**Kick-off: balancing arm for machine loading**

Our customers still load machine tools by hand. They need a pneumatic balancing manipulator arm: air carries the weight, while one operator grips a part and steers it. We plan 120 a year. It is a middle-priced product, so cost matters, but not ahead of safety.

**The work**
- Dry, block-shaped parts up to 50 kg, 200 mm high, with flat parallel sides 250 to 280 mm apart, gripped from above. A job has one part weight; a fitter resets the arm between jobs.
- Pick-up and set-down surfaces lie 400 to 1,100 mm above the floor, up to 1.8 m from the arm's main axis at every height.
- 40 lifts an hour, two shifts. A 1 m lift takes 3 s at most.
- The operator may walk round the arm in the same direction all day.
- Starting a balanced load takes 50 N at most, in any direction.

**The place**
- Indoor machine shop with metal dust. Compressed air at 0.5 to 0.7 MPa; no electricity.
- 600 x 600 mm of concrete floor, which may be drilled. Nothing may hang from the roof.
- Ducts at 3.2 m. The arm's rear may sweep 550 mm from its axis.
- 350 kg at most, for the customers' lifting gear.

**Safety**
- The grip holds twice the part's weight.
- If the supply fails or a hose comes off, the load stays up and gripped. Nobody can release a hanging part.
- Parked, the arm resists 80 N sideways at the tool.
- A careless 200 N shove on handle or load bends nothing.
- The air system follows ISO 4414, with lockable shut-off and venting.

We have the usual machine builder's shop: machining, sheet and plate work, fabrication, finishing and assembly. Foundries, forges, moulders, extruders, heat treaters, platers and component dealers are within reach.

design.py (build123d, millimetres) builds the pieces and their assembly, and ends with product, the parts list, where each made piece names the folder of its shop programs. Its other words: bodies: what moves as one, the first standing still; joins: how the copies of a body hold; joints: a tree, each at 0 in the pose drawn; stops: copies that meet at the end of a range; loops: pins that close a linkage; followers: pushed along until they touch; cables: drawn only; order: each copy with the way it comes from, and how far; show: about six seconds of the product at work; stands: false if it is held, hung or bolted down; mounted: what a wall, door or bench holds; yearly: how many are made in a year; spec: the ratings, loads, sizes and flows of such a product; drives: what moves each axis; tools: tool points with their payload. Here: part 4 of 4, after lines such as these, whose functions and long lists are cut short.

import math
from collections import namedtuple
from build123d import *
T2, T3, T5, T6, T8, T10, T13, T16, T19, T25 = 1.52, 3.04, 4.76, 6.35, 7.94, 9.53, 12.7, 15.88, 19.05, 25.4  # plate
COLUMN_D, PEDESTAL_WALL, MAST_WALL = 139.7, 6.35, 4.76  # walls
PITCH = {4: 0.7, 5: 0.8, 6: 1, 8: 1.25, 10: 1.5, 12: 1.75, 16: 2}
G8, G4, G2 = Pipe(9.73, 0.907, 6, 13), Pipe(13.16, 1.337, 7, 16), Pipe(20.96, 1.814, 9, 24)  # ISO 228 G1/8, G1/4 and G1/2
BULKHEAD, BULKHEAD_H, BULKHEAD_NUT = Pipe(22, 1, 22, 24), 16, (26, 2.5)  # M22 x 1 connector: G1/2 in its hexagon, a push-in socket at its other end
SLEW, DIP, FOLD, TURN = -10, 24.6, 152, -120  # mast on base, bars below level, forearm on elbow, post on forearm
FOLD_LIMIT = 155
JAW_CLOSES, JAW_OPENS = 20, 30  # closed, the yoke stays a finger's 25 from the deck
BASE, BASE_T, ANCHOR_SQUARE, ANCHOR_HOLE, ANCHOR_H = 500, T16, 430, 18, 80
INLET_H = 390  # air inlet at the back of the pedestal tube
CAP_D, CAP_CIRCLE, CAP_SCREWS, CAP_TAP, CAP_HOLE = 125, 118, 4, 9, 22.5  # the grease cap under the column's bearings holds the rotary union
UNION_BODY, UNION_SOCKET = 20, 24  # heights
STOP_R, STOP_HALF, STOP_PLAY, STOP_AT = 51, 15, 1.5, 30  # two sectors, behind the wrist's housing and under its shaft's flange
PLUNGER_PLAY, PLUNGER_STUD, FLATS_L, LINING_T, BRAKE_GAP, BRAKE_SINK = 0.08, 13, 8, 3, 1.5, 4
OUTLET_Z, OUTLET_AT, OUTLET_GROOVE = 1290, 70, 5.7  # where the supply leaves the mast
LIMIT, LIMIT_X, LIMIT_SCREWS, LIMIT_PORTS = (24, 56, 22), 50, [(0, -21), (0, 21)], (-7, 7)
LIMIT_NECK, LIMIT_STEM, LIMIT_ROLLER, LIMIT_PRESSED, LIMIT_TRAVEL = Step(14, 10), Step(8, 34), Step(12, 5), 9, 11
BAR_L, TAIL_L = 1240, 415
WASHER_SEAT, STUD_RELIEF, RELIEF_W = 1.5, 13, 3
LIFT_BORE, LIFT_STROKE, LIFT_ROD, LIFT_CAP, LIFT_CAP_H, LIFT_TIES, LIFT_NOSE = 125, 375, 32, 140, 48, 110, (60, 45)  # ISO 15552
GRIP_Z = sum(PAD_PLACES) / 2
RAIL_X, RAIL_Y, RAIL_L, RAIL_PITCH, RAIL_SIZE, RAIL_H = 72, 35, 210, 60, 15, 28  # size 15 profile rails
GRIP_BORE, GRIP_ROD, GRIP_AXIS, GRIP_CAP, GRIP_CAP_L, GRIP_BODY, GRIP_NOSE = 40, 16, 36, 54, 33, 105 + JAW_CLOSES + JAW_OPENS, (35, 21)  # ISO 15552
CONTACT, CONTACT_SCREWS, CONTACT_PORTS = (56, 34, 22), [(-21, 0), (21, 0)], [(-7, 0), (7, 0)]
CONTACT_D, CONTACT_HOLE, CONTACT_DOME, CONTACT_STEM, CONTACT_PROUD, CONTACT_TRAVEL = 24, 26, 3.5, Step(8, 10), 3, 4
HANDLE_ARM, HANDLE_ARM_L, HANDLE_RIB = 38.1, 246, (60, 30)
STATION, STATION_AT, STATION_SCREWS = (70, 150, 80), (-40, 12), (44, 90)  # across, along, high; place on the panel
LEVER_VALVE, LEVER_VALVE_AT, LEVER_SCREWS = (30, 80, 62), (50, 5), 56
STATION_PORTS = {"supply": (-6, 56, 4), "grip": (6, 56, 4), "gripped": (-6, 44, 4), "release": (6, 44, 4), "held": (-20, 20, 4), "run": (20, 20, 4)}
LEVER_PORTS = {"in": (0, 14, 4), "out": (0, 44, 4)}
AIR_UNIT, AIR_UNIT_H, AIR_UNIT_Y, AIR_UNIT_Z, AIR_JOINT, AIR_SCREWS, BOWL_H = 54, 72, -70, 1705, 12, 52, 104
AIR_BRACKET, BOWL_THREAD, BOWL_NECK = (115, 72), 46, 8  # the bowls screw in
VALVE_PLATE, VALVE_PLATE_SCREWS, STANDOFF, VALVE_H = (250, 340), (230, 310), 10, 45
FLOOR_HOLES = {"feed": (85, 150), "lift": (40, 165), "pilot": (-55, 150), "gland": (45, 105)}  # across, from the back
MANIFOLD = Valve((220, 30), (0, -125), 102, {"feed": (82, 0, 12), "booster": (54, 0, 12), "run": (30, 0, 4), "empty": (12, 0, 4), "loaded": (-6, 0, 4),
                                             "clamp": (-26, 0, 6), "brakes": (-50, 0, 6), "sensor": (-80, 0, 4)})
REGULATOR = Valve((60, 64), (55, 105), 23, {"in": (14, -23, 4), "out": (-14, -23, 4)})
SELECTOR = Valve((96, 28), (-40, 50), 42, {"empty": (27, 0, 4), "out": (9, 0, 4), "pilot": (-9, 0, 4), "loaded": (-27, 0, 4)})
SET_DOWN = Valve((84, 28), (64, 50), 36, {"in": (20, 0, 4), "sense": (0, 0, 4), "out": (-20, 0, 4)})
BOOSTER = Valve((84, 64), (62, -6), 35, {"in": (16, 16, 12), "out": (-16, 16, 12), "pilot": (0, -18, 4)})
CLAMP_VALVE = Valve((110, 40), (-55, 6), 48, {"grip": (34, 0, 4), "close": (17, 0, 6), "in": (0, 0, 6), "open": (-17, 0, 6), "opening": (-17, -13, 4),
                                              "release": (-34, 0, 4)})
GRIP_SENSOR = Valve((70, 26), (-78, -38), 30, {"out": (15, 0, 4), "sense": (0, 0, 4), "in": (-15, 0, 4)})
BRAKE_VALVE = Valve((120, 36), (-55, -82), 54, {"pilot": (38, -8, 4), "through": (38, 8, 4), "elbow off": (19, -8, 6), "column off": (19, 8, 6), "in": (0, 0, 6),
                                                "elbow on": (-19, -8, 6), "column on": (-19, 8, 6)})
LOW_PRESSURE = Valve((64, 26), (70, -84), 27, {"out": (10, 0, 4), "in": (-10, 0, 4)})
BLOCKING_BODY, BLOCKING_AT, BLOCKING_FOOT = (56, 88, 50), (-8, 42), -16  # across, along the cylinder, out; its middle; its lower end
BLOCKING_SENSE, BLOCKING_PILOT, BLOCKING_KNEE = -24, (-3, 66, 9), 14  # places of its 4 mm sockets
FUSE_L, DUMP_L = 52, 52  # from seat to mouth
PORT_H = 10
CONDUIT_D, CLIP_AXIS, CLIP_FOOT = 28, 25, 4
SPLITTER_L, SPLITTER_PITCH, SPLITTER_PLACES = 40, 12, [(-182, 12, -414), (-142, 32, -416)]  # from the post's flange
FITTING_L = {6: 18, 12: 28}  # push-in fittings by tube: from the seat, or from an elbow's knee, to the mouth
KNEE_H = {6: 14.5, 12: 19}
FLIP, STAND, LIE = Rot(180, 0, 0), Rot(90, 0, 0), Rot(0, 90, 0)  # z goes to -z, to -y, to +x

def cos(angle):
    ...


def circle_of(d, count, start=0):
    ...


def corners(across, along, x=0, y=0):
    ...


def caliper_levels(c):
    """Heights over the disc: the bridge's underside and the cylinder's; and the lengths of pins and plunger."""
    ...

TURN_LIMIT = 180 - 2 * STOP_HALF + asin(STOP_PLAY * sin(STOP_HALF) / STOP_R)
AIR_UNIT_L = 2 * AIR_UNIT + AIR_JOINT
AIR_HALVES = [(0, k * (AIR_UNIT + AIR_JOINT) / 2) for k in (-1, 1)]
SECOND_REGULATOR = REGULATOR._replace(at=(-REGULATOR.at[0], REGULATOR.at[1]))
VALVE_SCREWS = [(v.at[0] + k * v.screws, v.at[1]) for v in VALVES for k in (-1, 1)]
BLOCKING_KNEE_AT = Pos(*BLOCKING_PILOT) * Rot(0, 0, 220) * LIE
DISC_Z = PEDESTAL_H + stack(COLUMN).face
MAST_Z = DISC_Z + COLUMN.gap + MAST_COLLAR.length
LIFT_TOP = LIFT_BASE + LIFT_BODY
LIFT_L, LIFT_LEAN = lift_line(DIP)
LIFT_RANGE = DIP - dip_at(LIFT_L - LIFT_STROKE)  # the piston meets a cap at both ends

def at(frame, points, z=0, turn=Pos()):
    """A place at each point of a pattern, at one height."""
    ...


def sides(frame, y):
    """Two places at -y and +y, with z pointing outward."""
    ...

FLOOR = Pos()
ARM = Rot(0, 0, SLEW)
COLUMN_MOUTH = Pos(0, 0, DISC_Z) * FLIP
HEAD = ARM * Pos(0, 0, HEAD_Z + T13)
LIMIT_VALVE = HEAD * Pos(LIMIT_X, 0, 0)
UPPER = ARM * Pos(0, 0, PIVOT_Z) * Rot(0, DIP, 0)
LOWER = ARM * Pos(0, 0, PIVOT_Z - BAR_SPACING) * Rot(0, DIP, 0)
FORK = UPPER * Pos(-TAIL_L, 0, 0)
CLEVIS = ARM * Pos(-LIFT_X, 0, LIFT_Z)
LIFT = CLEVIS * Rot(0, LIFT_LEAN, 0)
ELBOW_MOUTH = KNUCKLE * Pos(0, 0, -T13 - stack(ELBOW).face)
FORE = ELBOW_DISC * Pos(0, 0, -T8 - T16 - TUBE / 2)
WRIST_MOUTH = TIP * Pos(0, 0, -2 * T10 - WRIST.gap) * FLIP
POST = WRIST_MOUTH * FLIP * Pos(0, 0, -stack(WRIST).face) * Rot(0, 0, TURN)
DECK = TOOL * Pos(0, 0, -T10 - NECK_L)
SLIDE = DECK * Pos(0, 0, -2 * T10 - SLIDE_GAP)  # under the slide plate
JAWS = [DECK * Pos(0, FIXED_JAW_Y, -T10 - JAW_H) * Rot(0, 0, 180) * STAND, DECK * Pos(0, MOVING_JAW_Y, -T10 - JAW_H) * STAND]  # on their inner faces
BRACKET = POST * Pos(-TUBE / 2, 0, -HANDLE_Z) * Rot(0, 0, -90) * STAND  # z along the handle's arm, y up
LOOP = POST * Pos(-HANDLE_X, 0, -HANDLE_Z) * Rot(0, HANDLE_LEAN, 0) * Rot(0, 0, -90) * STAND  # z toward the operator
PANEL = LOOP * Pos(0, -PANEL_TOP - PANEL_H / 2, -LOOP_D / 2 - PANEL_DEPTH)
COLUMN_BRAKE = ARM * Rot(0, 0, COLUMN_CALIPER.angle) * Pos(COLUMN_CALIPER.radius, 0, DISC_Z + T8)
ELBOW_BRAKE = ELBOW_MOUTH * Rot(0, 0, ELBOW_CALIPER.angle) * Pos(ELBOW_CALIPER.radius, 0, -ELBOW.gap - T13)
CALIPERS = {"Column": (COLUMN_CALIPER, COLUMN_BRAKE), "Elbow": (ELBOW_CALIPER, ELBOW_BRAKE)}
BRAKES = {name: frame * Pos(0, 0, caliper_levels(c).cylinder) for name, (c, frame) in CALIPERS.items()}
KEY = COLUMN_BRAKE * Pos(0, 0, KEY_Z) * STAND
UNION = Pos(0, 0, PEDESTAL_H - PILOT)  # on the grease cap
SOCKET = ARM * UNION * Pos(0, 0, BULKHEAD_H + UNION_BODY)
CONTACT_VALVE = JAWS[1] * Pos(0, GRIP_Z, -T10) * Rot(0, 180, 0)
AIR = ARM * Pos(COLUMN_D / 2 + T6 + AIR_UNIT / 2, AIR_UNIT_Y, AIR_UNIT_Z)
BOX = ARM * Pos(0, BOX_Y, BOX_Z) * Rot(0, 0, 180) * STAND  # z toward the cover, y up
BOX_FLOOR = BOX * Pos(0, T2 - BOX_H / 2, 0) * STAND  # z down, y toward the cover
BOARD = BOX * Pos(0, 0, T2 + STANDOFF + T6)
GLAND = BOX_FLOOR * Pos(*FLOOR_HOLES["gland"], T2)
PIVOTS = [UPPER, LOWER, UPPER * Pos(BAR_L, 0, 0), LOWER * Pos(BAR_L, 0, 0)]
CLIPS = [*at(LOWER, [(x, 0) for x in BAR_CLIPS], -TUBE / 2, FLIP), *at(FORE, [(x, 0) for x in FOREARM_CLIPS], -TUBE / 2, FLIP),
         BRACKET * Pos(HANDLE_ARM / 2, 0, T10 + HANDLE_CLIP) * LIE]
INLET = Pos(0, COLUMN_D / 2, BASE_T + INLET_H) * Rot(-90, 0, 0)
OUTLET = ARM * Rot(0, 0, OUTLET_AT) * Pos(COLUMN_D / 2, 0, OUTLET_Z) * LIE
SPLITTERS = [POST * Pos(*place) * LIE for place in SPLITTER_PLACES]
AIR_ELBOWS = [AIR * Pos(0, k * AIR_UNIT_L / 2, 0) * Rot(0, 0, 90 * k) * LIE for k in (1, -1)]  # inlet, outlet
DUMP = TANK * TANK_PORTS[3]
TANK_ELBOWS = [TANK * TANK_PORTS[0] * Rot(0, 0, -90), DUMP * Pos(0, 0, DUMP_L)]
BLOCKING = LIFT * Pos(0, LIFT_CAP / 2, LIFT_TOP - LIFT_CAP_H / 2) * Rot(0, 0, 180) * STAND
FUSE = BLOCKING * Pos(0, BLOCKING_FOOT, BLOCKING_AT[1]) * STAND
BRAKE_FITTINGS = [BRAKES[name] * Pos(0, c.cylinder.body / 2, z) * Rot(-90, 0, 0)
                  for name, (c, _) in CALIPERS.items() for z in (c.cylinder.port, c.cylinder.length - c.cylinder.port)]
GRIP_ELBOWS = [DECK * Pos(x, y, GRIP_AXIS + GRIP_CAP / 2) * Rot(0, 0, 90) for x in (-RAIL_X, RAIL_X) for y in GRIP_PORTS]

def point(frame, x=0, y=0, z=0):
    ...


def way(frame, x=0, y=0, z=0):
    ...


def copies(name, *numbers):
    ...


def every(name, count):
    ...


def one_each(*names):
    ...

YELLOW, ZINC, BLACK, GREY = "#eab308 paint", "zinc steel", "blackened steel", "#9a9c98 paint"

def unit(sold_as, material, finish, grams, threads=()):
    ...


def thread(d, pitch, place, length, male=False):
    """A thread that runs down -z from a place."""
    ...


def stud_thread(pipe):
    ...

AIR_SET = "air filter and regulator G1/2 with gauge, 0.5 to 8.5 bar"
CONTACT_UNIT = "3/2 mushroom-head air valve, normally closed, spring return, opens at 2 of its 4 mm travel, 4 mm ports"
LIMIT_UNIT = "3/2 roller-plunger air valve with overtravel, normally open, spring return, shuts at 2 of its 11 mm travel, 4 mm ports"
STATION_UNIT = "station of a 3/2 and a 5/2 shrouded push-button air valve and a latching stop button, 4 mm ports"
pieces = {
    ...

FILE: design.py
    "Supply elbow": unit("one-touch elbow fitting G1/2 for 12 mm air tube", "acetal (POM)", "#d4d4d0 plastic", 50, stud_thread(G2)),
    "Brake fitting": unit("push-in pneumatic fitting G1/8, 6 mm tube, straight, 10 bar", "brass", "chrome", 9, stud_thread(G8)),
    "Clamp fitting": unit("one-touch elbow fitting G1/4 for 6 mm air tube", "acetal (POM)", "black plastic", 19, stud_thread(G4)),
    "Relief valve": unit("pressure relief valve G1/2, 8 bar", "aluminium", "#c8c9c6 paint", 220, stud_thread(G2)),
    "Reservoir plug": unit("blanking plug G1/2 with hexagon socket", "steel", YELLOW, 40, stud_thread(G2)),
    "Drain cock": unit("condensate drain cock G1/2", "brass", YELLOW, 50, stud_thread(G2)),
    "Silencer": unit("sintered silencer G1/2", "bronze", "bronze", 45, stud_thread(G2)),
    "Blocking valve": unit("pilot-operated blocking valve G1/2 with manual bleed and a test port on the cylinder's side", "aluminium", "#aeb0ad paint", 480,
                           [*stud_thread(G2), thread(G2.d, G2.pitch, Pos(0, BLOCKING_FOOT, BLOCKING_AT[1]) * STAND, G2.length + 2)]),
    "Air fuse": unit("air fuse G1/2, shuts at 700 L/min, push-in socket for 12 mm tube", "aluminium", "aluminium", 80, stud_thread(G2)),
    "Dump valve": unit("lockable 3/2 shut-off and exhaust valve G1/2", "aluminium", "#c0281e paint", 260,
                       [*stud_thread(G2), thread(G2.d, G2.pitch, Pos(0, 0, DUMP_L), G2.length + 2)]),
    "Air unit body": unit(AIR_SET, "aluminium", "black paint", 700, [
        *[thread(G2.d, G2.pitch, p, 14) for p in sides(FLOOR, AIR_UNIT_L / 2)], thread(G8.d, G8.pitch, Pos(AIR_UNIT / 2, AIR_HALVES[0][1], 0) * LIE, 8),
        *[thread(BOWL_THREAD, 1.5, p, BOWL_NECK + 1) for p in at(FLOOR, AIR_HALVES, -AIR_UNIT_H / 2, FLIP)]]),
    "Air unit bowl": unit(AIR_SET, "PC", "#8d8f8e plastic", 150, [thread(BOWL_THREAD, 1.5, FLIP, BOWL_NECK, True)]),
    "Air unit gauge": unit(AIR_SET, "steel", "chrome", 60, stud_thread(G8)),
    "Manifold": unit("air distributor block, eight push-in ports", "aluminium", "aluminium", 600),
    "Balance regulator": unit("precision pressure regulator 0.1 to 8 bar with gauge", "aluminium", "#d4d4d0 paint", 380),
    "Selector valve": unit("air-piloted 3/2 selector valve, 4 mm ports", "aluminium", "aluminium", 200),
    "Volume booster": unit("relieving volume booster 1:1, 12 mm ports, throttles set to 500 L/min in and 350 out", "aluminium", "#3b5b8c paint", 600),
    "Clamp valve": unit("air-piloted 5/2 impulse valve with inlet check valve and exhaust throttles, 6 mm ports", "aluminium", "aluminium", 300),
    "Low pressure valve": unit("3/2 pressure sequence valve, adjustable, set to 4.5 bar, 4 mm ports", "aluminium", "aluminium", 150),
    "Set-down valve": unit("3/2 threshold valve with 0.5 s delay, adjustable, opens under 2.8 bar, 4 mm ports", "aluminium", "aluminium", 220),
    "Grip sensor": unit("3/2 pressure-decay sensor valve, opens under 0.4 bar, 4 mm ports", "aluminium", "aluminium", 120),
    "Brake valve": unit("air-piloted 5/2 valve, spring return, with inlet check valve and twin 6 mm outlets", "aluminium", "aluminium", 300),
    "Contact valve": unit(CONTACT_UNIT, "zinc", "black paint", 140),
    "Contact valve button": unit(CONTACT_UNIT, "stainless steel", "stainless steel", 35),
    "Limit valve": unit(LIMIT_UNIT, "zinc", "black paint", 110),
    "Limit valve plunger": unit(LIMIT_UNIT, "stainless steel", "stainless steel", 15),
    "Button station": unit(STATION_UNIT, "aluminium", YELLOW, 630, [thread(5, 0.8, p, 12) for p in at(FLOOR, corners(*STATION_SCREWS), 0, FLIP)]),
    "Stop button": unit(STATION_UNIT, "PA6", "#c0281e plastic", 20),
    "Brake lever valve": unit("3/2 hand lever valve, detented, 4 mm ports", "aluminium", "aluminium", 280, [thread(5, 0.8, Pos(0, k * LEVER_SCREWS / 2, 0) * FLIP, 12) for k in (-1, 1)]),
    "Valve plate spacer": unit("round spacer M6 x 10, bore 6.4, outside 12", "aluminium", "aluminium", 2),
    "Grommet": unit("panel grommet, hole 20, bore 15", "rubber", "black rubber", 2),
    "Mast grommet": unit("panel grommet, hole 20, bore 15, for a 6 mm wall", "rubber", "black rubber", 2),
    "Tube splitter": unit("one-touch Y connector for 6 mm air tube", "acetal (POM)", "black plastic", 9),
    "Conduit gland": unit("conduit gland M32 x 1.5 for 28 mm conduit", "PA6", "black plastic", 25, [thread(32, 1.5, Pos(), 10, True)]),
    "Gland nut": unit("hex lock nut M32x1.5, 36 across flats", "PA6", "black plastic", 4, [thread(32, 1.5, FLIP, 4.6)]),
    "Conduit clip": unit("conduit clip for 28 mm conduit", "PA6", "black plastic", 10),
    "Handle plug": unit("square tube plug 38", "HDPE", YELLOW.replace("paint", "plastic"), 8),
}
for brake, (caliper, _) in CALIPERS.items():
    stud_end = Pos(0, 0, caliper_levels(caliper).plunger_l + PLUNGER_STUD)
    pieces[f"{brake} brake plunger"]["threads"] = [thread(caliper.cylinder.thread, PITCH[caliper.cylinder.thread], stud_end, PLUNGER_STUD - RELIEF_W, True)]


def pairs(name, *pivots):
    return [f"{name}-{2 * p - k}" for p in pivots for k in (1, 0)]


def pivot_parts(*pivots):
    """What is screwed to the cheeks."""
    return [*copies("Pivot pin", *pivots), *pairs("Pivot washer", *pivots), *pairs("Pivot nut", *pivots)]


def boss_parts(*pivots):
    """What turns with a bar."""
    return [*copies("Pivot boss", *pivots), *pairs("Pivot bearing", *pivots), *pairs("Pivot collar", *pivots)]


def caliper_parts(name, n):
    """What floats."""
    return [*one_each(f"{name} caliper bridge", f"{name} caliper anvil", f"{name} brake lining", f"{name} brake cylinder"), *pairs("Brake fitting", n),
            *[c for part in ("caliper pin", "caliper screw", "anvil screw") for c in every(f"{name} {part}", 2)], *every(f"{name} brake screw", 4)]


def plunger_parts(name):
    return [*one_each(f"{name} brake piston", f"{name} brake plunger"), f"{name} brake lining-2"]


def spindle_parts(name):
    return [*one_each(f"{name} shaft", f"{name} tab washer", f"{name} lock nut"), *every(f"{name} bearing cone", 2)]


def housing_parts(name):
    return [*one_each(f"{name} housing", f"{name} housing flange", f"{name} seal"), *every(f"{name} bearing cup", 2)]


LIFT_CASE = [*one_each("Lift cylinder rear cap", "Lift cylinder front cap", "Lift cylinder barrel", "Lift cylinder rod bush", "Lift cylinder rod seal"),
             *every("Lift cylinder tie rod", 4)]
LIFT_RAM = [*one_each("Lift cylinder rod", "Lift cylinder piston", "Lift cylinder guide ring"), *every("Lift cylinder piston seal", 2)]
AIR_PARTS = [*one_each("Air unit body", "Air unit gauge"), *every("Air unit bowl", 2)]
BOX_VALVES = [*one_each("Manifold", "Selector valve", "Volume booster", "Clamp valve", "Low pressure valve", "Set-down valve", "Grip sensor", "Brake valve"),
              *every("Balance regulator", 2)]

bodies = {
    "base": [],
    "mast": [*spindle_parts("Column"), *pivot_parts(1, 2), *AIR_PARTS, *BOX_VALVES, *one_each("Mast ring", "Key screw", "Key nut", "Rotary union socket", "Dump valve"),
             *one_each("Mast", "Mast grommet", "Mast plate", "Head plate", "Shelf", "Shelf rib", "Column brake bracket", "Column brake guard", "Cylinder pin", "Reservoir", "Check valve elbow",
                       "Relief valve", "Reservoir plug", "Drain cock", "Air unit bracket", "Box shell", "Box roof", "Box floor", "Box cover", "Valve plate", "Conduit gland", "Gland nut"),
             *[c for name in ("Head cheek", "Shelf lug", "Cylinder pin washer", "Cylinder pin nut", "Reservoir saddle", "Air unit screw", "Box saddle", "Box rail")
               for c in every(name, 2)],
             *[c for name in ("Head bolt", "Head nut", "Cheek spacer", "Reservoir screw with thread lock", "Box screw", "Cover nut", "Cover screw",
                              "Valve plate spacer", "Valve plate screw", "Valve plate nut") for c in every(name, 4)],
             *every("Spacer screw", 8), *every("Supply elbow", 3), *every("Grommet", 3), *every("Valve screw", len(VALVE_SCREWS)),
             "Limit valve-1", *every("Limit valve screw", 2)],
    "upper bar": [*one_each("Upper bar", "Rod end ball"), *copies("Tube cap", 1, 4), *every("Tail fork", 2), *every("Rod end collar", 2), *boss_parts(1, 3),
                  "Cylinder pin-2", *copies("Cylinder pin washer", 3, 4), *copies("Cylinder pin nut", 3, 4)],
    "lower bar": ["Lower bar-1", *copies("Tube cap", 5, 6), *boss_parts(2, 4), *every("Conduit clip", 3), *every("Clip screw", 3)],
    "cylinder": [*LIFT_CASE, *one_each("Cylinder foot", "Blocking valve", "Air fuse", "Silencer"), *every("Cylinder eye", 2), *every("Eye bush", 2), *every("Foot screw", 4)],
    "piston": [*LIFT_RAM, *one_each("Rod jam nut", "Rod end")],
    "elbow": [*housing_parts("Elbow"), *pivot_parts(3, 4), *one_each("Elbow head flange", "Elbow brake bracket", "Caliper guide"), *every("Stop buffer", 2), *every("Elbow cheek", 2),
              *copies("Cheek spacer", 5, 6), *copies("Spacer screw", 9, 10, 11, 12), *every("Elbow bolt", 6), *every("Elbow nut", 6)],
    "forearm": [*spindle_parts("Elbow"), *spindle_parts("Wrist"), *one_each("Elbow shaft flange", "Elbow stop block", "Elbow disc", "Forearm flange", "Forearm screw", "Forearm", "Wrist stop"),
                *every("Wrist flange", 2), *copies("Tube cap", 2, 3), *copies("Conduit clip", 4, 5, 6), *copies("Clip screw", 4, 5, 6),
                *[c for name in ("Forearm bolt", "Forearm nut", "Wrist bolt", "Wrist nut") for c in every(name, 5)]],
    "post": [*housing_parts("Wrist"), "Wrist stop-2", "Conduit clip-7", "Clip screw-7", *one_each("Post sleeve", "Pad plate", "Stop button"), *every("Jaw pad", 2),
             *one_each("Post flange", "Post", "Tilt bolt", "Tilt nut", "Jack plate", "Tilt block", "Neck", "Deck", "Fixed jaw", "Handle arm", "Handle rib", "Handle plug",
                       "Handle loop", "Handle panel", "Button station", "Brake lever valve"),
             *[c for name in ("Post ear", "Jack screw", "Jack nut", "Hanger", "Tool flange", "Fixed jaw rib", "Rail", "Clamp cylinder frame", "Clamp cylinder barrel",
                              "Handle clamp plate", "Tube splitter") for c in every(name, 2)],
             *[c for name in ("Hanger screw", "Tool bolt", "Tool nut", "Clamp fitting", "Handle bolt", "Handle nut") for c in every(name, 4)],
             *every("Post bolt", 6), *every("Post nut", 6), *every("Panel screw", 6), *every("Pad screw", 2), *every("Rail screw", 8),
             *every("Clamp cylinder screw with thread lock", 8)],
    "jaw": [*one_each("Moving jaw", "Slide plate", "Yoke", "Contact valve"), "Pad plate-2", *pairs("Jaw pad", 2), *pairs("Pad screw", 2), *every("Moving jaw rib", 2),
            *every("Carriage", 4), *every("Contact valve screw", 2), *every("Yoke set screw", 2),
            *every("Carriage screw", 16), *every("Clamp cylinder rod", 2), *every("Clamp cylinder stroke nut", 2), *every("Yoke nut", 4)],
    "contact button": ["Contact valve button-1"],
    "limit plunger": ["Limit valve plunger-1"],
    "column caliper": caliper_parts("Column", 1),
    "elbow caliper": caliper_parts("Elbow", 2),
    "column plunger": plunger_parts("Column"),
    "elbow plunger": plunger_parts("Elbow"),
}


def joined(how, piece, *others):
    return [[piece, other, how] for other in others]


# Welds are MAG fillets, but for the post's sleeve and the grooves at column and wrist shaft, which are dressed flush; the C45 shafts are preheated.
# The column's groove is welded through the mast's whole wall, with the pilot behind its root.
# Linings, buffers and rubber pads are bonded.
joins = [
    *joined("weld", "Pedestal tube-1", "Base plate-1", "Column flange-1", *every("Gusset", 4)), *joined("weld", "Base plate-1", *every("Gusset", 4)),
    *joined("weld", "Column housing-1", "Column flange-2"),
    *joined("weld", "Mast-1", *one_each("Column shaft", "Mast ring", "Mast plate", "Shelf", "Shelf rib", "Column brake bracket", "Air unit bracket"),
            *every("Reservoir saddle", 2), *every("Box saddle", 2)),
    *joined("weld", "Column brake bracket-1", "Column brake guard-1"),
    *joined("weld", "Shelf-1", "Shelf rib-1", *every("Shelf lug", 2)), *[[f"Box saddle-{n}", f"Box rail-{n}", "weld"] for n in (1, 2)],
    *joined("weld", "Elbow brake bracket-1", "Caliper guide-1", "Elbow housing-1"), *joined("glue", "Caliper guide-1", *every("Stop buffer", 2)),
    *joined("weld", "Head plate-1", *every("Head cheek", 2)), *joined("weld", "Elbow head flange-1", *every("Elbow cheek", 2)),
    *joined("weld", "Upper bar-1", *copies("Pivot boss", 1, 3), *copies("Tube cap", 1, 4), *every("Tail fork", 2)),
    *joined("weld", "Lower bar-1", *copies("Pivot boss", 2, 4), *copies("Tube cap", 5, 6)), *joined("weld", "Cylinder foot-1", *every("Cylinder eye", 2)),
    *joined("weld", "Elbow housing-1", "Elbow housing flange-1"), *joined("weld", "Elbow shaft-1", "Elbow shaft flange-1"),
    *joined("weld", "Elbow shaft flange-1", "Elbow stop block-1"),
    *joined("weld", "Forearm-1", "Forearm flange-1", "Wrist flange-1", *copies("Tube cap", 2, 3)),
    *joined("weld", "Wrist flange-2", "Wrist shaft-1", "Wrist stop-1"), *joined("weld", "Wrist housing-1", "Wrist housing flange-1", "Wrist stop-2"),
    *joined("weld", "Post-1", "Post flange-1", "Post sleeve-1", *every("Post ear", 2)), *joined("weld", "Tilt block-1", "Jack plate-1", "Tool flange-1"),
    *joined("weld", "Neck-1", "Tool flange-2", "Deck-1"), *joined("weld", "Fixed jaw-1", "Deck-1", *every("Fixed jaw rib", 2)), *joined("weld", "Deck-1", *every("Fixed jaw rib", 2)),
    *joined("weld", "Slide plate-1", "Moving jaw-1", "Yoke-1", *every("Moving jaw rib", 2)), *joined("weld", "Moving jaw-1", *every("Moving jaw rib", 2)),
    *joined("weld", "Handle arm-1", "Handle clamp plate-1", "Handle rib-1", "Handle loop-1"), *joined("weld", "Handle rib-1", "Handle clamp plate-1"),
    *joined("weld", "Handle panel-1", "Handle loop-1"), *joined("weld", "Box shell-1", "Box roof-1", "Box floor-1"),
    *[j for name in ("Column", "Elbow", "Wrist") for j in joined("press", f"{name} housing-1", f"{name} seal-1", *every(f"{name} bearing cup", 2))],
    *[j for p in (1, 2, 3, 4) for j in joined("press", f"Pivot boss-{p}", *pairs("Pivot bearing", p))],
    *joined("press", "Box shell-1", *every("Cover nut", 4)), *joined("press", "Handle arm-1", "Handle plug-1"),
    *joined("press", "Lift cylinder front cap-1", "Lift cylinder rod bush-1"),
    *[j for n in (1, 2) for j in ([f"Cylinder eye-{n}", f"Eye bush-{n}", "press"], *joined("glue", f"Pad plate-{n}", *pairs("Jaw pad", n)))],
    *[[f"{name} {part}-1", f"{name} brake lining-{n}", "glue"] for name in CALIPERS for n, part in ((1, "caliper anvil"), (2, "brake plunger"))],
]

VERTICAL, ACROSS = [0, 0, 1], way(ARM, y=-1)
UNFOLDED = {"elbow": -FOLD}
# The levelling joint is set once by its jack screws and locked, so it is listed as part of the post
joints = [
    {"name": "slew", "type": "hinge", "on": "base", "moves": "mast", "at": [0, 0, DISC_Z], "axis": VERTICAL, "holds_by": "hand"},  # endless: the air passes a rotary union
    {"name": "lift", "type": "hinge", "on": "mast", "moves": "upper bar", "at": point(PIVOTS[0]), "axis": ACROSS, "range": [0, LIFT_RANGE]},
    {"name": "lower pivot", "type": "hinge", "on": "mast", "moves": "lower bar", "at": point(PIVOTS[1]), "axis": ACROSS},
    {"name": "elbow pivot", "type": "hinge", "on": "upper bar", "moves": "elbow", "at": point(PIVOTS[2]), "axis": ACROSS},
    {"name": "cylinder pivot", "type": "hinge", "on": "mast", "moves": "cylinder", "at": point(CLEVIS), "axis": ACROSS},
    {"name": "stroke", "type": "slide", "on": "cylinder", "moves": "piston", "at": point(LIFT, z=LIFT_TOP), "axis": way(LIFT, z=1)},
    {"name": "elbow", "type": "hinge", "on": "elbow", "moves": "forearm", "at": point(ELBOW_MOUTH), "axis": VERTICAL, "range": [-FOLD_LIMIT - FOLD, FOLD_LIMIT - FOLD],
     "holds_by": "hand", "after": {"post": -60}},
    {"name": "post", "type": "hinge", "on": "forearm", "moves": "post", "at": point(WRIST_MOUTH), "axis": VERTICAL, "range": [-180 - TURN_LIMIT - TURN, TURN_LIMIT - 180 - TURN],
     "holds_by": "hand", "after": UNFOLDED},
    {"name": "clamp", "type": "slide", "on": "post", "moves": "jaw", "at": point(SLIDE, y=RAIL_Y, z=T10), "axis": way(DECK, y=-1), "range": [-JAW_OPENS, JAW_CLOSES]},
    {"name": "contact valve", "type": "slide", "on": "jaw", "moves": "contact button", "at": point(CONTACT_VALVE), "axis": way(CONTACT_VALVE, z=1),
     "range": [0, CONTACT_TRAVEL], "holds_by": "load"},
    {"name": "limit valve", "type": "slide", "on": "mast", "moves": "limit plunger", "at": point(LIMIT_VALVE, z=LIMIT[2]), "axis": VERTICAL,
     "range": [LIMIT_PRESSED - LIMIT_TRAVEL, LIMIT_PRESSED]},
    *[joint for name, on, (c, _), brake in zip(("column", "elbow"), ("mast", "elbow"), CALIPERS.values(), BRAKES.values()) for joint in (
        {"name": f"{name} caliper", "type": "slide", "on": on, "moves": f"{name} caliper", "at": point(brake, c.pin_at[0]), "axis": VERTICAL,
         "range": [0, BRAKE_GAP], "holds_by": "load"},
        {"name": f"{name} brake", "type": "slide", "on": f"{name} caliper", "moves": f"{name} plunger", "at": point(brake), "axis": [0, 0, -1],
         "range": [0, 2 * BRAKE_GAP], "after": {f"{name} caliper": BRAKE_GAP}})],
]
RANGES = {j["name"]: j.get("range") for j in joints}

WORKING, HIGHEST = 0.5, 0.7  # MPa
LIFT_AREA = math.pi / 4 * (LIFT_BORE**2 - LIFT_ROD**2)
GRIP_AREA = 2 * math.pi / 4 * (GRIP_BORE**2 - GRIP_ROD**2)
LIFT_LEVER = TAIL_L * cos(DIP + LIFT_LEAN) / 1000
PAYLOAD = 50


def air_drive(joint, by, per_mpa, speed, **more):
    return {"joint": joint, "by": by, "rated": round(per_mpa * WORKING), "peak": round(per_mpa * HIGHEST), "speed": speed, **more}


# ---------------------------------------------------------------- tubes
def lead(body, frame, place, heading):
    return [body, point(frame, *place), way(frame, *heading)]


def run(body, frame, *stations):
    return [lead(body, frame, place, heading) for place, heading in stations]


def tube(d, *through):
    return {"d": d, "finish": "black plastic", "through": list(through)}


def elbow_mouth(body, frame, size, out=1):
    return lead(body, frame, (FITTING_L[size], 0, KNEE_H[size]), (out, 0, 0))


def bore_of(elbow):
    return point(elbow, FITTING_L[12] - 4, 0, KNEE_H[12])


def port_place(valve, name):
    x, y, _ = valve.ports[name]
    return Vector(valve.at[0] + x, valve.at[1] + y, VALVE_H + PORT_H)


def port(valve, name, out=1):
    return lead("mast", BOARD, port_place(valve, name), (0, 0, out))


def jumper(start, end, rise):
    """A tube in the box, which arches from one port to another."""
    a, b = port_place(*start), port_place(*end)
    return tube(start[0].ports[start[1]][2], port(*start), lead("mast", BOARD, (a + b) / 2 + Vector(0, 0, rise), b - a), port(*end, -1))


def floor_hole(name, out=1, offset=(0, 0), z=0):
    x, y = FLOOR_HOLES[name]
    return lead("mast", BOX_FLOOR, (x + offset[0], y + offset[1], z), (0, 0, out))


def in_clip(body, n):
    return lead(body, CLIPS[n], (0, 0, CLIP_AXIS), (1, 0, 0))


CONDUIT_TUBES = [(CLAMP_VALVE, "close"), (CLAMP_VALVE, "open"), (BRAKE_VALVE, "elbow on"), (BRAKE_VALVE, "elbow off"),
                 (LOW_PRESSURE, "out"), (SET_DOWN, "in"), (SELECTOR, "pilot"), (CLAMP_VALVE, "grip"), (GRIP_SENSOR, "out"), (BRAKE_VALVE, "pilot"),
                 (CLAMP_VALVE, "release"), (SET_DOWN, "out")]
GLAND_SPOTS = [*circle_of(8.6, 4, 45), *circle_of(18.8, 8)]


def conduit_end(y=0, z=0):
    return lead("post", CLIPS[6], (-30, y, CLIP_AXIS + z), (-1, 0, 0))


def handle_port(name, out=-1):
    size, (x, y), ports = (STATION, STATION_AT, STATION_PORTS) if name in STATION_PORTS else (LEVER_VALVE, LEVER_VALVE_AT, LEVER_PORTS)
    return lead("post", PANEL, (x + ports[name][0], y + size[1] / 2 + PORT_H, T3 + ports[name][1]), (0, out, 0))


def to_contact_valve(n, *first):
    """Down behind the levelling joint and over the yoke, with slack for the jaw's stroke."""
    x = -CONTACT_PORTS[n][0]
    return tube(4, *first, lead("post", DECK, (x, 112, 118), (0.1, 1, -0.3)), *run("jaw", DECK, ((x, 226, 30), (0, 0.3, -1)), ((x, 222, -85), (0, -0.3, -1))),
                lead("jaw", CONTACT_VALVE, (*CONTACT_PORTS[n], CONTACT[2] + PORT_H), (0, 0, -1)))


def to_limit_valve(n):
    """From the conduit, behind the mast and round the far cheek."""
    y, z = LIMIT_PORTS[n], LIMIT[2] / 2
    stations = [((78, 47, -150), (-0.7, 0.7, 0.3)), ((15, 100, -100), (-1, 0.4, 1)), ((-35, 112, -10), (-0.5, 0, 1)), ((-110, 48, 24), (-0.2, -1, -0.2))]
    return tube(4, *run("mast", HEAD, *[((u + 5 * n, v, w + 6 * n), heading) for (u, v, w), heading in stations], ((-55, y, z), (1, 0, 0))),
                lead("mast", LIMIT_VALVE, (-LIMIT[0] / 2 - PORT_H, y, z), (1, 0, 0)))


def to_lift(valve, name, x, *last):
    """A 4 mm tube from the box, beside the lift hose, to the blocking valve."""
    return tube(4, port(valve, name), floor_hole("pilot", offset=(x, 4.3)), lead("mast", ARM, (-130, 182 - x, 1186), (-1, -0.5, 0)), *last)


def clamp_trunk(n):
    """From the conduit to a splitter."""
    stations = [((-62, -80, -330), (-1, 0.3, 0.3)), ((-135, -54, -316), (-1, 0.4, -0.1)), ((-219, -8, -378), (-0.1, 0.4, -1))]
    return tube(6, *run("post", POST, *[((x, y + 7 * n, z), heading) for (x, y, z), heading in stations]), lead("post", SPLITTERS[n], (0, 0, 4), (0, 0, 1)))


def clamp_tube(n, *stations):
    """From a splitter, behind the levelling joint, to a cylinder's port."""
    mouth = lead("post", SPLITTERS[n % 2], (SPLITTER_PITCH * (0.5 - n // 2), 0, SPLITTER_L - 4), (0, 0, 1))
    return tube(6, mouth, *run("post", POST, *stations), elbow_mouth("post", GRIP_ELBOWS[n], 6, -1))


# The arm has no electrics. Its one supply is air at 0.5 to 0.7 MPa; a lift at full speed draws 500 L/min of free air, and 21 L in all:
#   inlet plug > rotary union > 12 mm tube up the column > filter and regulator > check valve elbow > reservoir > lockable dump valve > manifold in the box
#   lift:   manifold > empty (0.27 MPa) and loaded (0.40 MPa) regulators > selector > pilot of the booster; manifold > booster > air fuse > blocking valve > rod side.
#           The booster's throttles let the tool rise at 0.43 m/s and sink at 0.3 at most, also if a pilot tube comes off; the fuse shuts if the lift hose does
#   run:    manifold > low pressure valve > stop button > lever valve > pilots of brake valve and blocking valve. The stop button, the lever at "park",
#           a supply under 0.45 MPa or a torn tube vents this line: the lift is blocked and both calipers close. The clamp keeps its air and its part.
#           The dump valve blocks the lift too, but leaves the calipers without air
#   brakes: manifold > check valve > brake valve, which its spring sets to "on" > two 6 mm tubes to each brake cylinder
#   clamp:  manifold > check valve > impulse valve > two 6 mm tubes in the conduit > splitters > both clamp cylinders
#   grip:   stop button > grip button > the impulse valve's closing pilot
#   load:   manifold > grip sensor, which opens once the jaw has stalled and its opening line is empty > release button at rest > contact valve > the selector's pilot.
#           A jaw that is open, on its way or closed on nothing gives the empty pressure, and so does a part that leaves the contact valve
#   let go: release button held > the selector falls to "empty" and the load sinks; its other outlet > set-down valve > limit valve > the opening pilot. The set-down valve
#           reads the cylinder behind the blocking valve, and opens only after 0.5 s under 0.28 MPa, which a load that hangs on the air doesn't allow. At the bottom
#           of the lift a load can hang on the cylinder's cushion or cap instead: there the limit valve shuts this line. Letting go of the button balances the load again
cables = [
    tube(12, lead("base", INLET, (0, 0, 4 - BULKHEAD.length), (0, 0, -1)), lead("base", FLOOR, (0, 0, BASE_T + INLET_H + 55), (0, 0, 1)),
         lead("base", UNION, (0, 0, 4 - BULKHEAD.length), (0, 0, 1))),
    tube(12, lead("mast", SOCKET, (0, 0, UNION_SOCKET - 14), (0, 0, 1)),
         *run("mast", ARM * Rot(0, 0, OUTLET_AT), ((0, 0, MAST_Z + 100), (0, 0, 1)), ((0, 0, OUTLET_Z - 60), (0, 0, 1)), ((COLUMN_D / 2, 0, OUTLET_Z), (1, 0, 0))),
         *run("mast", ARM, ((85, 95, 1290), (1, -0.6, 0.3)), ((88, 32, 1385), (-0.1, -0.3, 1)), ((100, 10, 1560), (0, 0, 1))), elbow_mouth("mast", AIR_ELBOWS[0], 12, -1)),
    tube(12, elbow_mouth("mast", AIR_ELBOWS[1], 12), *run("mast", ARM, ((112, -225, 1630), (0, -1, -0.3)), ((68, -322, 1617), (-0.8, -0.6, 0))),
         elbow_mouth("mast", TANK_ELBOWS[0], 12, -1)),
    tube(12, elbow_mouth("mast", TANK_ELBOWS[1], 12), *run("mast", ARM, ((-112, -50, 1450), (0.2, 1, -0.7)), ((-72, 72, 1340), (0.3, 0.7, -0.8)), ((-75, 170, 1270), (-0.1, 1, 0))),
         floor_hole("feed", -1), port(MANIFOLD, "feed", -1)),
    tube(12, port(BOOSTER, "out"), lead("mast", BOARD, (42, -110, 150), (0, -1, 0)), floor_hole("lift"),
         *run("mast", ARM, ((-150, 175, 1176), (-1, -0.5, 0))), *run("cylinder", LIFT, ((48, 116, 100), (-0.3, 0, 1)), ((30, 112, 380), (0, 0, 1))),
         lead("cylinder", FUSE, (0, 0, FUSE_L), (0, 0, -1))),
    to_lift(BRAKE_VALVE, "through", 2.1, *run("cylinder", LIFT, ((72, 108, 100), (-0.2, 0, 1)), ((80, 84, 545), (0, 0, 1)), ((52, 79, 618), (-1, 0, 0.9))),
            lead("cylinder", BLOCKING * BLOCKING_KNEE_AT, (0, 0, BLOCKING_KNEE), (0, 0, -1))),
    to_lift(SET_DOWN, "sense", -2.1, *run("cylinder", LIFT, ((62, 118, 100), (-0.3, 0, 1)), ((46, 114, 380), (0, 0, 1))),
            lead("cylinder", BLOCKING, (BLOCKING_SENSE, BLOCKING_FOOT - PORT_H, BLOCKING_AT[1]), (0, 1, 0))),
    jumper((MANIFOLD, "booster"), (BOOSTER, "in"), 60), jumper((MANIFOLD, "empty"), (REGULATOR, "in"), 90), jumper((MANIFOLD, "loaded"), (SECOND_REGULATOR, "in"), 100),
    jumper((MANIFOLD, "clamp"), (CLAMP_VALVE, "in"), 55), jumper((MANIFOLD, "brakes"), (BRAKE_VALVE, "in"), 24), jumper((MANIFOLD, "sensor"), (GRIP_SENSOR, "in"), 38),
    jumper((MANIFOLD, "run"), (LOW_PRESSURE, "in"), 24), jumper((REGULATOR, "out"), (SELECTOR, "empty"), 28), jumper((SECOND_REGULATOR, "out"), (SELECTOR, "loaded"), 18),
    jumper((SELECTOR, "out"), (BOOSTER, "pilot"), 44), jumper((CLAMP_VALVE, "opening"), (GRIP_SENSOR, "sense"), 16),
    *[tube(valve.ports[name][2], port(valve, name), floor_hole("gland", offset=spot, z=-20), floor_hole("gland", offset=spot, z=12))
      for (valve, name), spot in zip(CONDUIT_TUBES, GLAND_SPOTS)],
    *[tube(6, port(BRAKE_VALVE, name), floor_hole("pilot", offset=(6.2 * k - 3.1, -2.5)),
           *run("mast", ARM, ((-12 + 7 * k, 222, 1245), (-0.7, -0.3, -0.8)), ((-62 + 7 * k, 180, 1130), (-0.4, -0.3, -1)), ((-122 + 10 * k, 136, 985 + 35 * k), (0, 0, -1))),
           lead("column caliper", BRAKE_FITTINGS[k], (0, 0, FITTING_L[6]), (0, 0, -1))) for k, name in enumerate(("column off", "column on"))],

    tube(CONDUIT_D, lead("mast", GLAND, (0, 0, 20), (0, 0, 1)),
         *run("mast", ARM, ((105, 140, 1180), (1, -0.9, 0)), ((180, 58, 1270), (0.1, -0.2, 1)), ((122, 46, 1482), (-0.35, 0, 1)),
              ((92, 44, 1640), (0, 0, 1)), ((88, 38, 1770), (0, -0.15, 1))),
         in_clip("lower bar", 0), in_clip("lower bar", 1), in_clip("lower bar", 2),
         *run("elbow", ARM, ((938, -70, 1420), (0, -0.4, -1)), ((915, -120, 1262), (0, -0.1, -1)), ((985, -110, 1110), (0.8, 0.3, -0.6))),
         lead("forearm", FORE, (78, 22, -115), (0.45, -0.9, 0.1)), in_clip("forearm", 3), in_clip("forearm", 4), in_clip("forearm", 5),
         *run("post", POST, ((35, -108, 42), (-1, 0.2, -0.3)), ((-66, -100, -75), (0, 0, -1)), ((14, -95, -190), (1, 0, -0.7)),
              ((102, -95, -300), (0, 0, -1)), ((20, -95, -378), (-1, 0, 0))),
         lead("post", CLIPS[6], (0, 0, CLIP_AXIS), (-1, 0, 0)), conduit_end()),
    to_limit_valve(0), to_limit_valve(1),
    *[tube(6, lead("lower bar", ARM, (925, -12, 1494), (1, 0.3, -0.9)),
           *run("elbow", ARM, ((1030, 85 + 7 * k, 1412), (0.7, 0.9, -0.4)), ((1000, 165 + 7 * k, 1400), (-1, 0.2, 0)), ((944 + 16 * k, 172, 1358), (0, -0.1, -1)),
                ((990, 160, 1327 + 8 * k), (1, -0.3, 0))),
           lead("elbow caliper", BRAKE_FITTINGS[2 + k], (0, 0, FITTING_L[6]), (0, 0, -1))) for k in (0, 1)],
    *[tube(4, conduit_end(-x * 0.4, (z - 50) * 0.4), lead("post", LOOP, (22 + x * 0.4, -22, -28 + (z - 50) * 0.4), (-0.7, -0.6, 0.4)), handle_port(name))
      for name, (x, z, _) in list(STATION_PORTS.items())[:4]],
    tube(4, handle_port("run", 1), lead("post", PANEL, (10, 122, 20), (1, 0, 0)), handle_port("in")),
    tube(4, conduit_end(0, 8), lead("post", LOOP, (56, -30, -27), (0, -1, 0.3)), handle_port("out")),
    to_contact_valve(0, handle_port("held", 1), *run("post", POST, ((-258, 60, -348), (1, 0, 0)), ((-180, 58, -395), (1, 0, -0.6)), ((-62, 76, -462), (0.8, 0.4, -0.9)))),
    to_contact_valve(1, conduit_end(0, -8), *run("post", POST, ((-218, -24, -330), (0.1, 0.5, -1)), ((-176, 20, -384), (1, 0.5, -0.4)), ((-70, 66, -444), (0.8, 0.5, -0.8)))),
    tube(1.5, lead("post", BRACKET, (0, -HANDLE_ARM / 2, T10 + 60), (0, -1, 0)), lead("post", SPLITTERS[1], (-13.5, 0, SPLITTER_L - 3), (1, 0, 0))),  # a tie carries the splitters
    clamp_trunk(0), clamp_trunk(1),
    clamp_tube(0, ((-96, 34, -458), (1, 0.7, -0.8)), ((-48, 76, -518), (0.1, 0.1, -1)), ((-70, 52, -568), (-0.3, -1, -0.4))),
    clamp_tube(1, ((-44, 72, -466), (0.6, 0.7, -1)), ((-36, 122, -548), (-0.5, 0.3, -1))),
    clamp_tube(2, ((-100, 16, -412), (1, 0.2, -0.2)), ((-40, 56, -452), (1, 0.6, -0.8)), ((36, 74, -512), (1, -0.2, -0.7)), ((73, 20, -576), (0, -1, -0.4))),
    clamp_tube(3, ((-50, 72, -450), (0.8, 0.8, -0.8)), ((48, 124, -556), (0.6, 0, -1))),
]


# ---------------------------------------------------------------- order of assembly
def put(what, frame=FLOOR, heading=(0, 0, 1), travel=60):
    return {"put": [what] if isinstance(what, str) else what, "from": way(frame, *heading), "travel": travel}


def steer(what, frame, *moves):
    return {"put": what, "path": [point(Rot(*frame.orientation), *move) for move in moves]}


def group(name, first, *steps):
    return {"group": name, "steps": [{"put": [first] if isinstance(first, str) else first}, *steps]}


ABOVE, BELOW, EAST, WEST, NORTH, SOUTH = (0, 0, 1), (0, 0, -1), (1, 0, 0), (-1, 0, 0), (0, 1, 0), (0, -1, 0)


def below(what, travel=60):
    return put(what, FLOOR, BELOW, travel)


def singly(names, heading=ABOVE, travel=60, frame=FLOOR):
    """Fasteners that stand round a column go in one by one."""
    return [put(name, frame, heading, travel) for name in names]


def both_sides(name, first, frame, travel=40):
    return [put(f"{name}-{first}", frame, SOUTH, travel), put(f"{name}-{first + 1}", frame, NORTH, travel)]


def taper(name, n):
    return [f"{name} bearing cup-{n}", f"{name} bearing cone-{n}"]


def open_swivel(name, mouth):
    return [put(taper(name, 1), mouth, BELOW), put(f"{name} seal-1", mouth, BELOW)]


def close_swivel(name, mouth):
    return [put(taper(name, 2), mouth, ABOVE, 80), put(f"{name} tab washer-1", mouth), put(f"{name} lock nut-1", mouth)]


def weld_bar(frame, pivots, caps):
    return [put(copies("Pivot boss", *pivots), ARM, SOUTH, 100), put(f"Tube cap-{caps[0]}", frame, WEST), put(f"Tube cap-{caps[1]}", frame, EAST)]


def fit_pivot(p):
    return [*both_sides("Pivot bearing", 2 * p - 1, ARM), *both_sides("Pivot collar", 2 * p - 1, ARM)]


def clamp_pivot(p):
    return [put(f"Pivot pin-{p}", ARM, SOUTH, 170), *both_sides("Pivot washer", 2 * p - 1, ARM), *both_sides("Pivot nut", 2 * p - 1, ARM)]


def fit_spacers(*numbers):
    return [put(copies("Cheek spacer", *numbers), ARM, EAST, 110) if len(numbers) < 3 else put(copies("Cheek spacer", *numbers)),
            put(copies("Spacer screw", *[2 * n - 1 for n in numbers]), ARM, SOUTH), put(copies("Spacer screw", *[2 * n for n in numbers]), ARM, NORTH)]


def fit_brake(name, n):
    """The plunger is tightened into the rod on the bench, with a spanner on each; then the unit is lowered into its guide."""
    return [group(f"brake {n}", one_each(f"{name} brake cylinder", f"{name} brake piston"), below(f"{name} brake plunger-1"), below(f"{name} brake lining-2", 20),
                  below(f"{name} caliper bridge-1"), put(every(f"{name} brake screw", 4), travel=80), put(pairs("Brake fitting", n), CALIPERS[name][1], NORTH, 20)),
            put(f"@brake {n}"), below(every(f"{name} caliper pin", 2), 70), put(every(f"{name} caliper screw", 2), travel=80)]


def close_caliper(name):
    return [group(f"{name} anvil", f"{name} caliper anvil-1", put(f"{name} brake lining-1")), below(f"@{name} anvil", 30), below(every(f"{name} anvil screw", 2), 28)]


def fit_pad(n):
    jaw_face = JAWS[n - 1]
    return [group(f"pad {n}", f"Pad plate-{n}", put(pairs("Jaw pad", n), jaw_face)), put(f"@pad {n}", jaw_face), put(pairs("Pad screw", n), jaw_face)]


def fit_clips(frame, *numbers):
    return [put(copies("Conduit clip", *numbers), frame, travel=30), put(copies("Clip screw", *numbers), frame, travel=50)]


order = [
    {"put": ["Base plate-1"]}, put("Pedestal tube-1"), put("Column flange-1"), *[put(f"Gusset-{k + 1}", Rot(0, 0, 45 + 90 * k), EAST) for k in range(4)],
    put(every("Anchor", 8), travel=90), put(every("Anchor washer", 8), travel=70), put(every("Anchor nut", 8), travel=70),
    group("mast", "Mast-1", below("Mast ring-1", 220), below("Column shaft-1", 80), put("Mast plate-1"), put("Shelf-1", ARM, WEST), put("Shelf rib-1", ARM, WEST), put(every("Shelf lug", 2)),
          put("Column brake bracket-1", COLUMN_BRAKE, EAST), below("Column brake guard-1"), put(every("Reservoir saddle", 2), ARM, SOUTH), put(every("Box saddle", 2), ARM, NORTH),
          put(every("Box rail", 2), ARM, NORTH), put("Air unit bracket-1", ARM, EAST), put("Mast grommet-1", OUTLET, travel=20), *fit_brake("Column", 1),
          put("Key nut-1", KEY, travel=20), put("Key screw-1", KEY)),
    group("union", "Grease cap-1", put("Bulkhead connector-2"), below("Bulkhead nut-1"), put(one_each("Rotary union body", "Rotary union socket"))),
    group("column", "Column housing-1", below("Column flange-2"), *open_swivel("Column", COLUMN_MOUTH), put("Column disc-1"), put(every("Disc screw", 6)),
          put("@mast", travel=220), *close_swivel("Column", COLUMN_MOUTH), below("@union", 80), below(every("Grease cap screw", CAP_SCREWS), 20)),
    put("@column"), *singly(every("Column washer", 8), travel=20), *singly(every("Column bolt", 8)), *singly(every("Column nut", 8), BELOW, 30), *close_caliper("Column"),
    put("Bulkhead connector-1", INLET), put("Air inlet plug-1", INLET),  # the union's tube is then plugged in through the hand hole, and tried for leaks
    put("Hatch cover-1", INLET), put(every("Hatch screw", 2), INLET),
    group("head", "Head plate-1", put(every("Head cheek", 2)), *fit_spacers(4), put(one_each("Limit valve", "Limit valve plunger"), ARM, EAST, 80), put(every("Limit valve screw", 2))),
    put("@head"), put(every("Head bolt", 4)), *singly(every("Head nut", 4), BELOW, 25),
    group("lower bar", "Lower bar-1", *weld_bar(LOWER, (2, 4), (5, 6)), *fit_pivot(2), *fit_pivot(4), *fit_clips(CLIPS[0], 1, 2, 3)),
    put("@lower bar", travel=420), *clamp_pivot(2),
    group("upper bar", "Upper bar-1", *weld_bar(UPPER, (1, 3), (1, 4)), *both_sides("Tail fork", 1, ARM), *fit_pivot(1), *fit_pivot(3)),
    put("@upper bar", travel=240), *clamp_pivot(1), *fit_spacers(1, 2, 3),
    group("elbow head", "Elbow head flange-1", put(every("Elbow cheek", 2)), *fit_spacers(5, 6)), put("@elbow head", ARM, EAST, 200), *clamp_pivot(3), *clamp_pivot(4),
    group("foot", "Cylinder foot-1", put(every("Cylinder eye", 2), LIFT, BELOW), *both_sides("Eye bush", 1, ARM)),
    group("cylinder", LIFT_CASE + LIFT_RAM, put("@foot", LIFT, BELOW), put(every("Foot screw", 4), LIFT, BELOW), put("Rod jam nut-1", LIFT), put(["Rod end-1", "Rod end ball-1"], LIFT),
          *both_sides("Rod end collar", 1, ARM), put("Blocking valve-1", BLOCKING), put("Air fuse-1", FUSE), put("Silencer-1", ARM, NORTH)),
    put("@cylinder", ARM, WEST, 200), put(every("Cylinder pin", 2), ARM, SOUTH, 130),
    *[step for n in (1, 3) for step in both_sides("Cylinder pin washer", n, ARM) + both_sides("Cylinder pin nut", n, ARM)],
    group("elbow shaft", "Elbow shaft flange-1", put("Elbow stop block-1"), below("Elbow shaft-1", 130)),
    group("forearm", "Forearm-1", put("Tube cap-2", FORE, WEST), put("Tube cap-3", FORE, EAST), put("Forearm flange-1"), below("Wrist flange-1"), put("Elbow disc-1"),
          put("@elbow shaft"), put([*every("Forearm bolt", 5), "Forearm screw-1"]), below(every("Forearm nut", 5), 25), *fit_clips(CLIPS[3], 4, 5, 6)),
    group("elbow swivel", "Elbow housing-1", put("Elbow housing flange-1"), put("Elbow brake bracket-1", ELBOW_BRAKE, EAST, 120), below("Caliper guide-1", 20),
          *both_sides("Stop buffer", 1, ELBOW_BRAKE), *fit_brake("Elbow", 2), *open_swivel("Elbow", ELBOW_MOUTH), below("@forearm", 130), *close_swivel("Elbow", ELBOW_MOUTH), *close_caliper("Elbow")),
    below("@elbow swivel", 30), *singly(every("Elbow bolt", 6), travel=42), *singly(every("Elbow nut", 6), BELOW, 18),
    group("wrist shaft", "Wrist flange-2", below("Wrist shaft-1"), below("Wrist stop-1")),
    group("wrist", "Wrist housing-1", below("Wrist housing flange-1"), put("Wrist stop-2", POST * Rot(0, 0, STOP_AT), EAST), *open_swivel("Wrist", WRIST_MOUTH), put("@wrist shaft", travel=80),
          *close_swivel("Wrist", WRIST_MOUTH)),
    group("clamp", "Deck-1", put("Neck-1"), put("Tool flange-2"), below("Fixed jaw-1"), put(every("Fixed jaw rib", 2), DECK, SOUTH), *fit_pad(1),
          below([*every("Rail", 2), *every("Carriage", 4)]), put(every("Rail screw", 8), travel=25),
          *[put([f"Clamp cylinder {part}-{n}" for part in ("frame", "barrel", "rod", "stroke nut")], DECK, side, 80) for n, side in ((1, WEST), (2, EAST))],
          put(every("Clamp cylinder screw with thread lock", 8), travel=20), put(every("Clamp fitting", 4), travel=30), put(copies("Yoke nut", 1, 3), DECK, NORTH),
          group("slide", "Slide plate-1", below("Moving jaw-1"), put(every("Moving jaw rib", 2), DECK, NORTH), put("Yoke-1", DECK, NORTH), *fit_pad(2),
                put(one_each("Contact valve", "Contact valve button"), CONTACT_VALVE), put(every("Contact valve screw", 2), CONTACT_VALVE)),
          put("@slide", DECK, NORTH, 260), below(every("Carriage screw", 16), 20), put(copies("Yoke nut", 2, 4), DECK, NORTH),
          put("Yoke set screw-1", DECK, WEST), put("Yoke set screw-2", DECK, EAST)),
    group("tilt block", "Tilt block-1", put("Jack plate-1"), below("Tool flange-1"), put("Hanger-1", POST, SOUTH), put(copies("Hanger screw", 1, 3), POST, SOUTH)),
    group("handle", "Handle arm-1", put("Handle clamp plate-1", BRACKET, BELOW), below("Handle rib-1"), put("Handle loop-1", LOOP, SOUTH), put("Handle panel-1", LOOP, BELOW),
          put("Handle plug-1", BRACKET), put(one_each("Button station", "Stop button", "Brake lever valve"), PANEL), put(every("Panel screw", 6), PANEL, BELOW, 20), *fit_clips(CLIPS[6], 7)),
    group("post", "Post-1", put("Post flange-1"), put("Post sleeve-1", POST, SOUTH, 70), put("Post ear-1", POST, EAST), put("Post ear-2", POST, WEST), put("@tilt block", POST, SOUTH, 100),
          put("Hanger-2", POST, NORTH), put(copies("Hanger screw", 2, 4), POST, NORTH), put("Tilt bolt-1", POST, SOUTH, 110),
          put("Tilt nut-1", POST, NORTH), put(every("Jack nut", 2), travel=20), put(every("Jack screw", 2)), below("@clamp"), *singly(every("Tool bolt", 4), travel=35),
          *singly(every("Tool nut", 4), BELOW, 14), put("@handle", BRACKET), put("Handle clamp plate-2", BRACKET, BELOW), put(every("Handle bolt", 4), BRACKET, travel=95),
          put(every("Handle nut", 4), BRACKET, BELOW, 20), put("@wrist"), *singly(every("Post bolt", 6), travel=36), *singly(every("Post nut", 6), BELOW, 15)),
    below("@post", 20), put(every("Wrist bolt", 5), travel=35), *singly(every("Wrist nut", 5), BELOW, 14),
    group("reservoir", "Reservoir-1", put(one_each("Check valve elbow", "Relief valve", "Reservoir plug"), ARM, SOUTH), put("Dump valve-1", DUMP),
          put("Supply elbow-1", DUMP), below("Drain cock-1")),
    put("@reservoir", ARM, SOUTH), put(copies("Reservoir screw with thread lock", 1, 3), ARM, EAST, 25), put(copies("Reservoir screw with thread lock", 2, 4), ARM, WEST, 25),
    group("air unit", AIR_PARTS, put("Supply elbow-2", AIR, NORTH), put("Supply elbow-3", AIR, SOUTH)), put("@air unit", ARM, EAST), put(every("Air unit screw", 2), ARM, EAST, 70),
    group("valves", "Valve plate-1", put(BOX_VALVES, BOX), put(every("Valve screw", len(VALVE_SCREWS)), BOX)),
    group("box", "Box shell-1", put("Box roof-1"), below("Box floor-1"),
          *[steer([nut], BOX, (0, 0, -5), (40 * side, 0, 0), (0, 0, 40)) for nut, side in zip(every("Cover nut", 4), (1, -1, 1, -1))],
          below([*every("Grommet", 3), "Conduit gland-1"], 20),
          put("Gland nut-1", travel=20), put(every("Valve plate spacer", 4), BOX, travel=240), put("@valves", BOX, travel=240), put(every("Valve plate screw", 4), BOX, travel=240),
          put(every("Valve plate nut", 4), BOX, BELOW, 20)),
    put("@box", BOX), put(every("Box screw", 4), BOX, travel=240), put("Box cover-1", BOX), put(every("Cover screw", 4), BOX),
    *singly(every("Tube splitter", 2), BELOW, 20),
]

product = {
    "name": "Pneumatic balancing manipulator arm",
    "yearly": 120,
    "pieces": pieces,
    "bodies": bodies,
    "joins": joins,
    "joints": joints,
    "loops": [{"between": ["lower bar", "elbow"], "at": point(PIVOTS[3]), "axis": ACROSS}, {"between": ["piston", "upper bar"], "at": point(FORK), "axis": ACROSS}],
    "followers": [{"joint": "limit valve", "between": ["Limit valve plunger-1", "Lower bar-1"], "toward": 1}],
    "stops": [*[{"joint": "lift", "at": end, "between": ["Lift cylinder piston-1", f"Lift cylinder {cap} cap-1"]} for end, cap in zip(RANGES["lift"], ("front", "rear"))],
              *[{"joint": "elbow", "at": end, "between": ["Elbow shaft flange-1", buffer]} for end, buffer in zip(RANGES["elbow"], copies("Stop buffer", 2, 1))],
              *[{"joint": "post", "at": end, "between": ["Wrist stop-2", "Wrist stop-1"]} for end in RANGES["post"]],
              {"joint": "clamp", "at": -JAW_OPENS, "between": ["Clamp cylinder stroke nut-1", "Clamp cylinder barrel-1"]},
              {"joint": "clamp", "at": JAW_CLOSES, "between": ["Clamp cylinder rod-1", "Clamp cylinder barrel-1"]}],
    "drives": [air_drive("lift", ["Lift cylinder barrel-1", "Lift cylinder rod-1"], LIFT_AREA * LIFT_LEVER, 20, brake=True),  # no friction brake: at "park" and "stop" the blocking valve traps the air
               air_drive("clamp", ["Clamp cylinder barrel-1", "Clamp cylinder rod-1"], GRIP_AREA, 75),
               *[air_drive(f"{name.lower()} brake", one_each(f"{name} brake cylinder", f"{name} brake piston"), math.pi / 4 * c.cylinder.bore**2, 20)
                 for name, (c, _) in CALIPERS.items()]],
    "tools": [{"on": "Pad plate-1", "at": point(JAWS[0], y=GRIP_Z, z=T10), "payload_kg": PAYLOAD}],
    "cables": cables,
    "order": order,
    "show": [{"move": {"elbow": -95, "post": -50, "clamp": -JAW_OPENS}, "seconds": 1.4},
             {"move": {"clamp": JAW_CLOSES - 10}, "seconds": 0.6},
             {"move": {"lift": 42}, "seconds": 1.3},
             {"move": {"slew": -60, "elbow": -175, "post": 30}, "seconds": 1.5},
             {"move": {"lift": 15}, "seconds": 1},
             {"move": {"clamp": -JAW_OPENS, "column caliper": BRAKE_GAP, "column brake": 2 * BRAKE_GAP, "elbow caliper": BRAKE_GAP, "elbow brake": 2 * BRAKE_GAP},
              "seconds": 0.6}],
    "stands": False,
    "mounted": ["Base plate-1", *every("Anchor", 8)],
    "spec": {"grams": 270_000,
             "loads": [{"on": "Fixed jaw-1", "newtons": round(9.81 * PAYLOAD), "way": [0, 0, -1], "at": point(JAWS[0], y=GRIP_Z)}, {"in": "Reservoir-1", "bar": 8}],
             "flows": [{"of": "air", "bar": 7, "in": point(UNION, z=4 - BULKHEAD.length), "out": point(SOCKET, z=UNION_SOCKET - 4), "bore": 6},
                       {"of": "air", "bar": 7, "in": bore_of(AIR_ELBOWS[0]), "out": bore_of(AIR_ELBOWS[1]), "bore": 6},
                       {"of": "air", "bar": 7, "in": bore_of(TANK_ELBOWS[0]), "out": bore_of(TANK_ELBOWS[1]), "bore": 6}]},
}
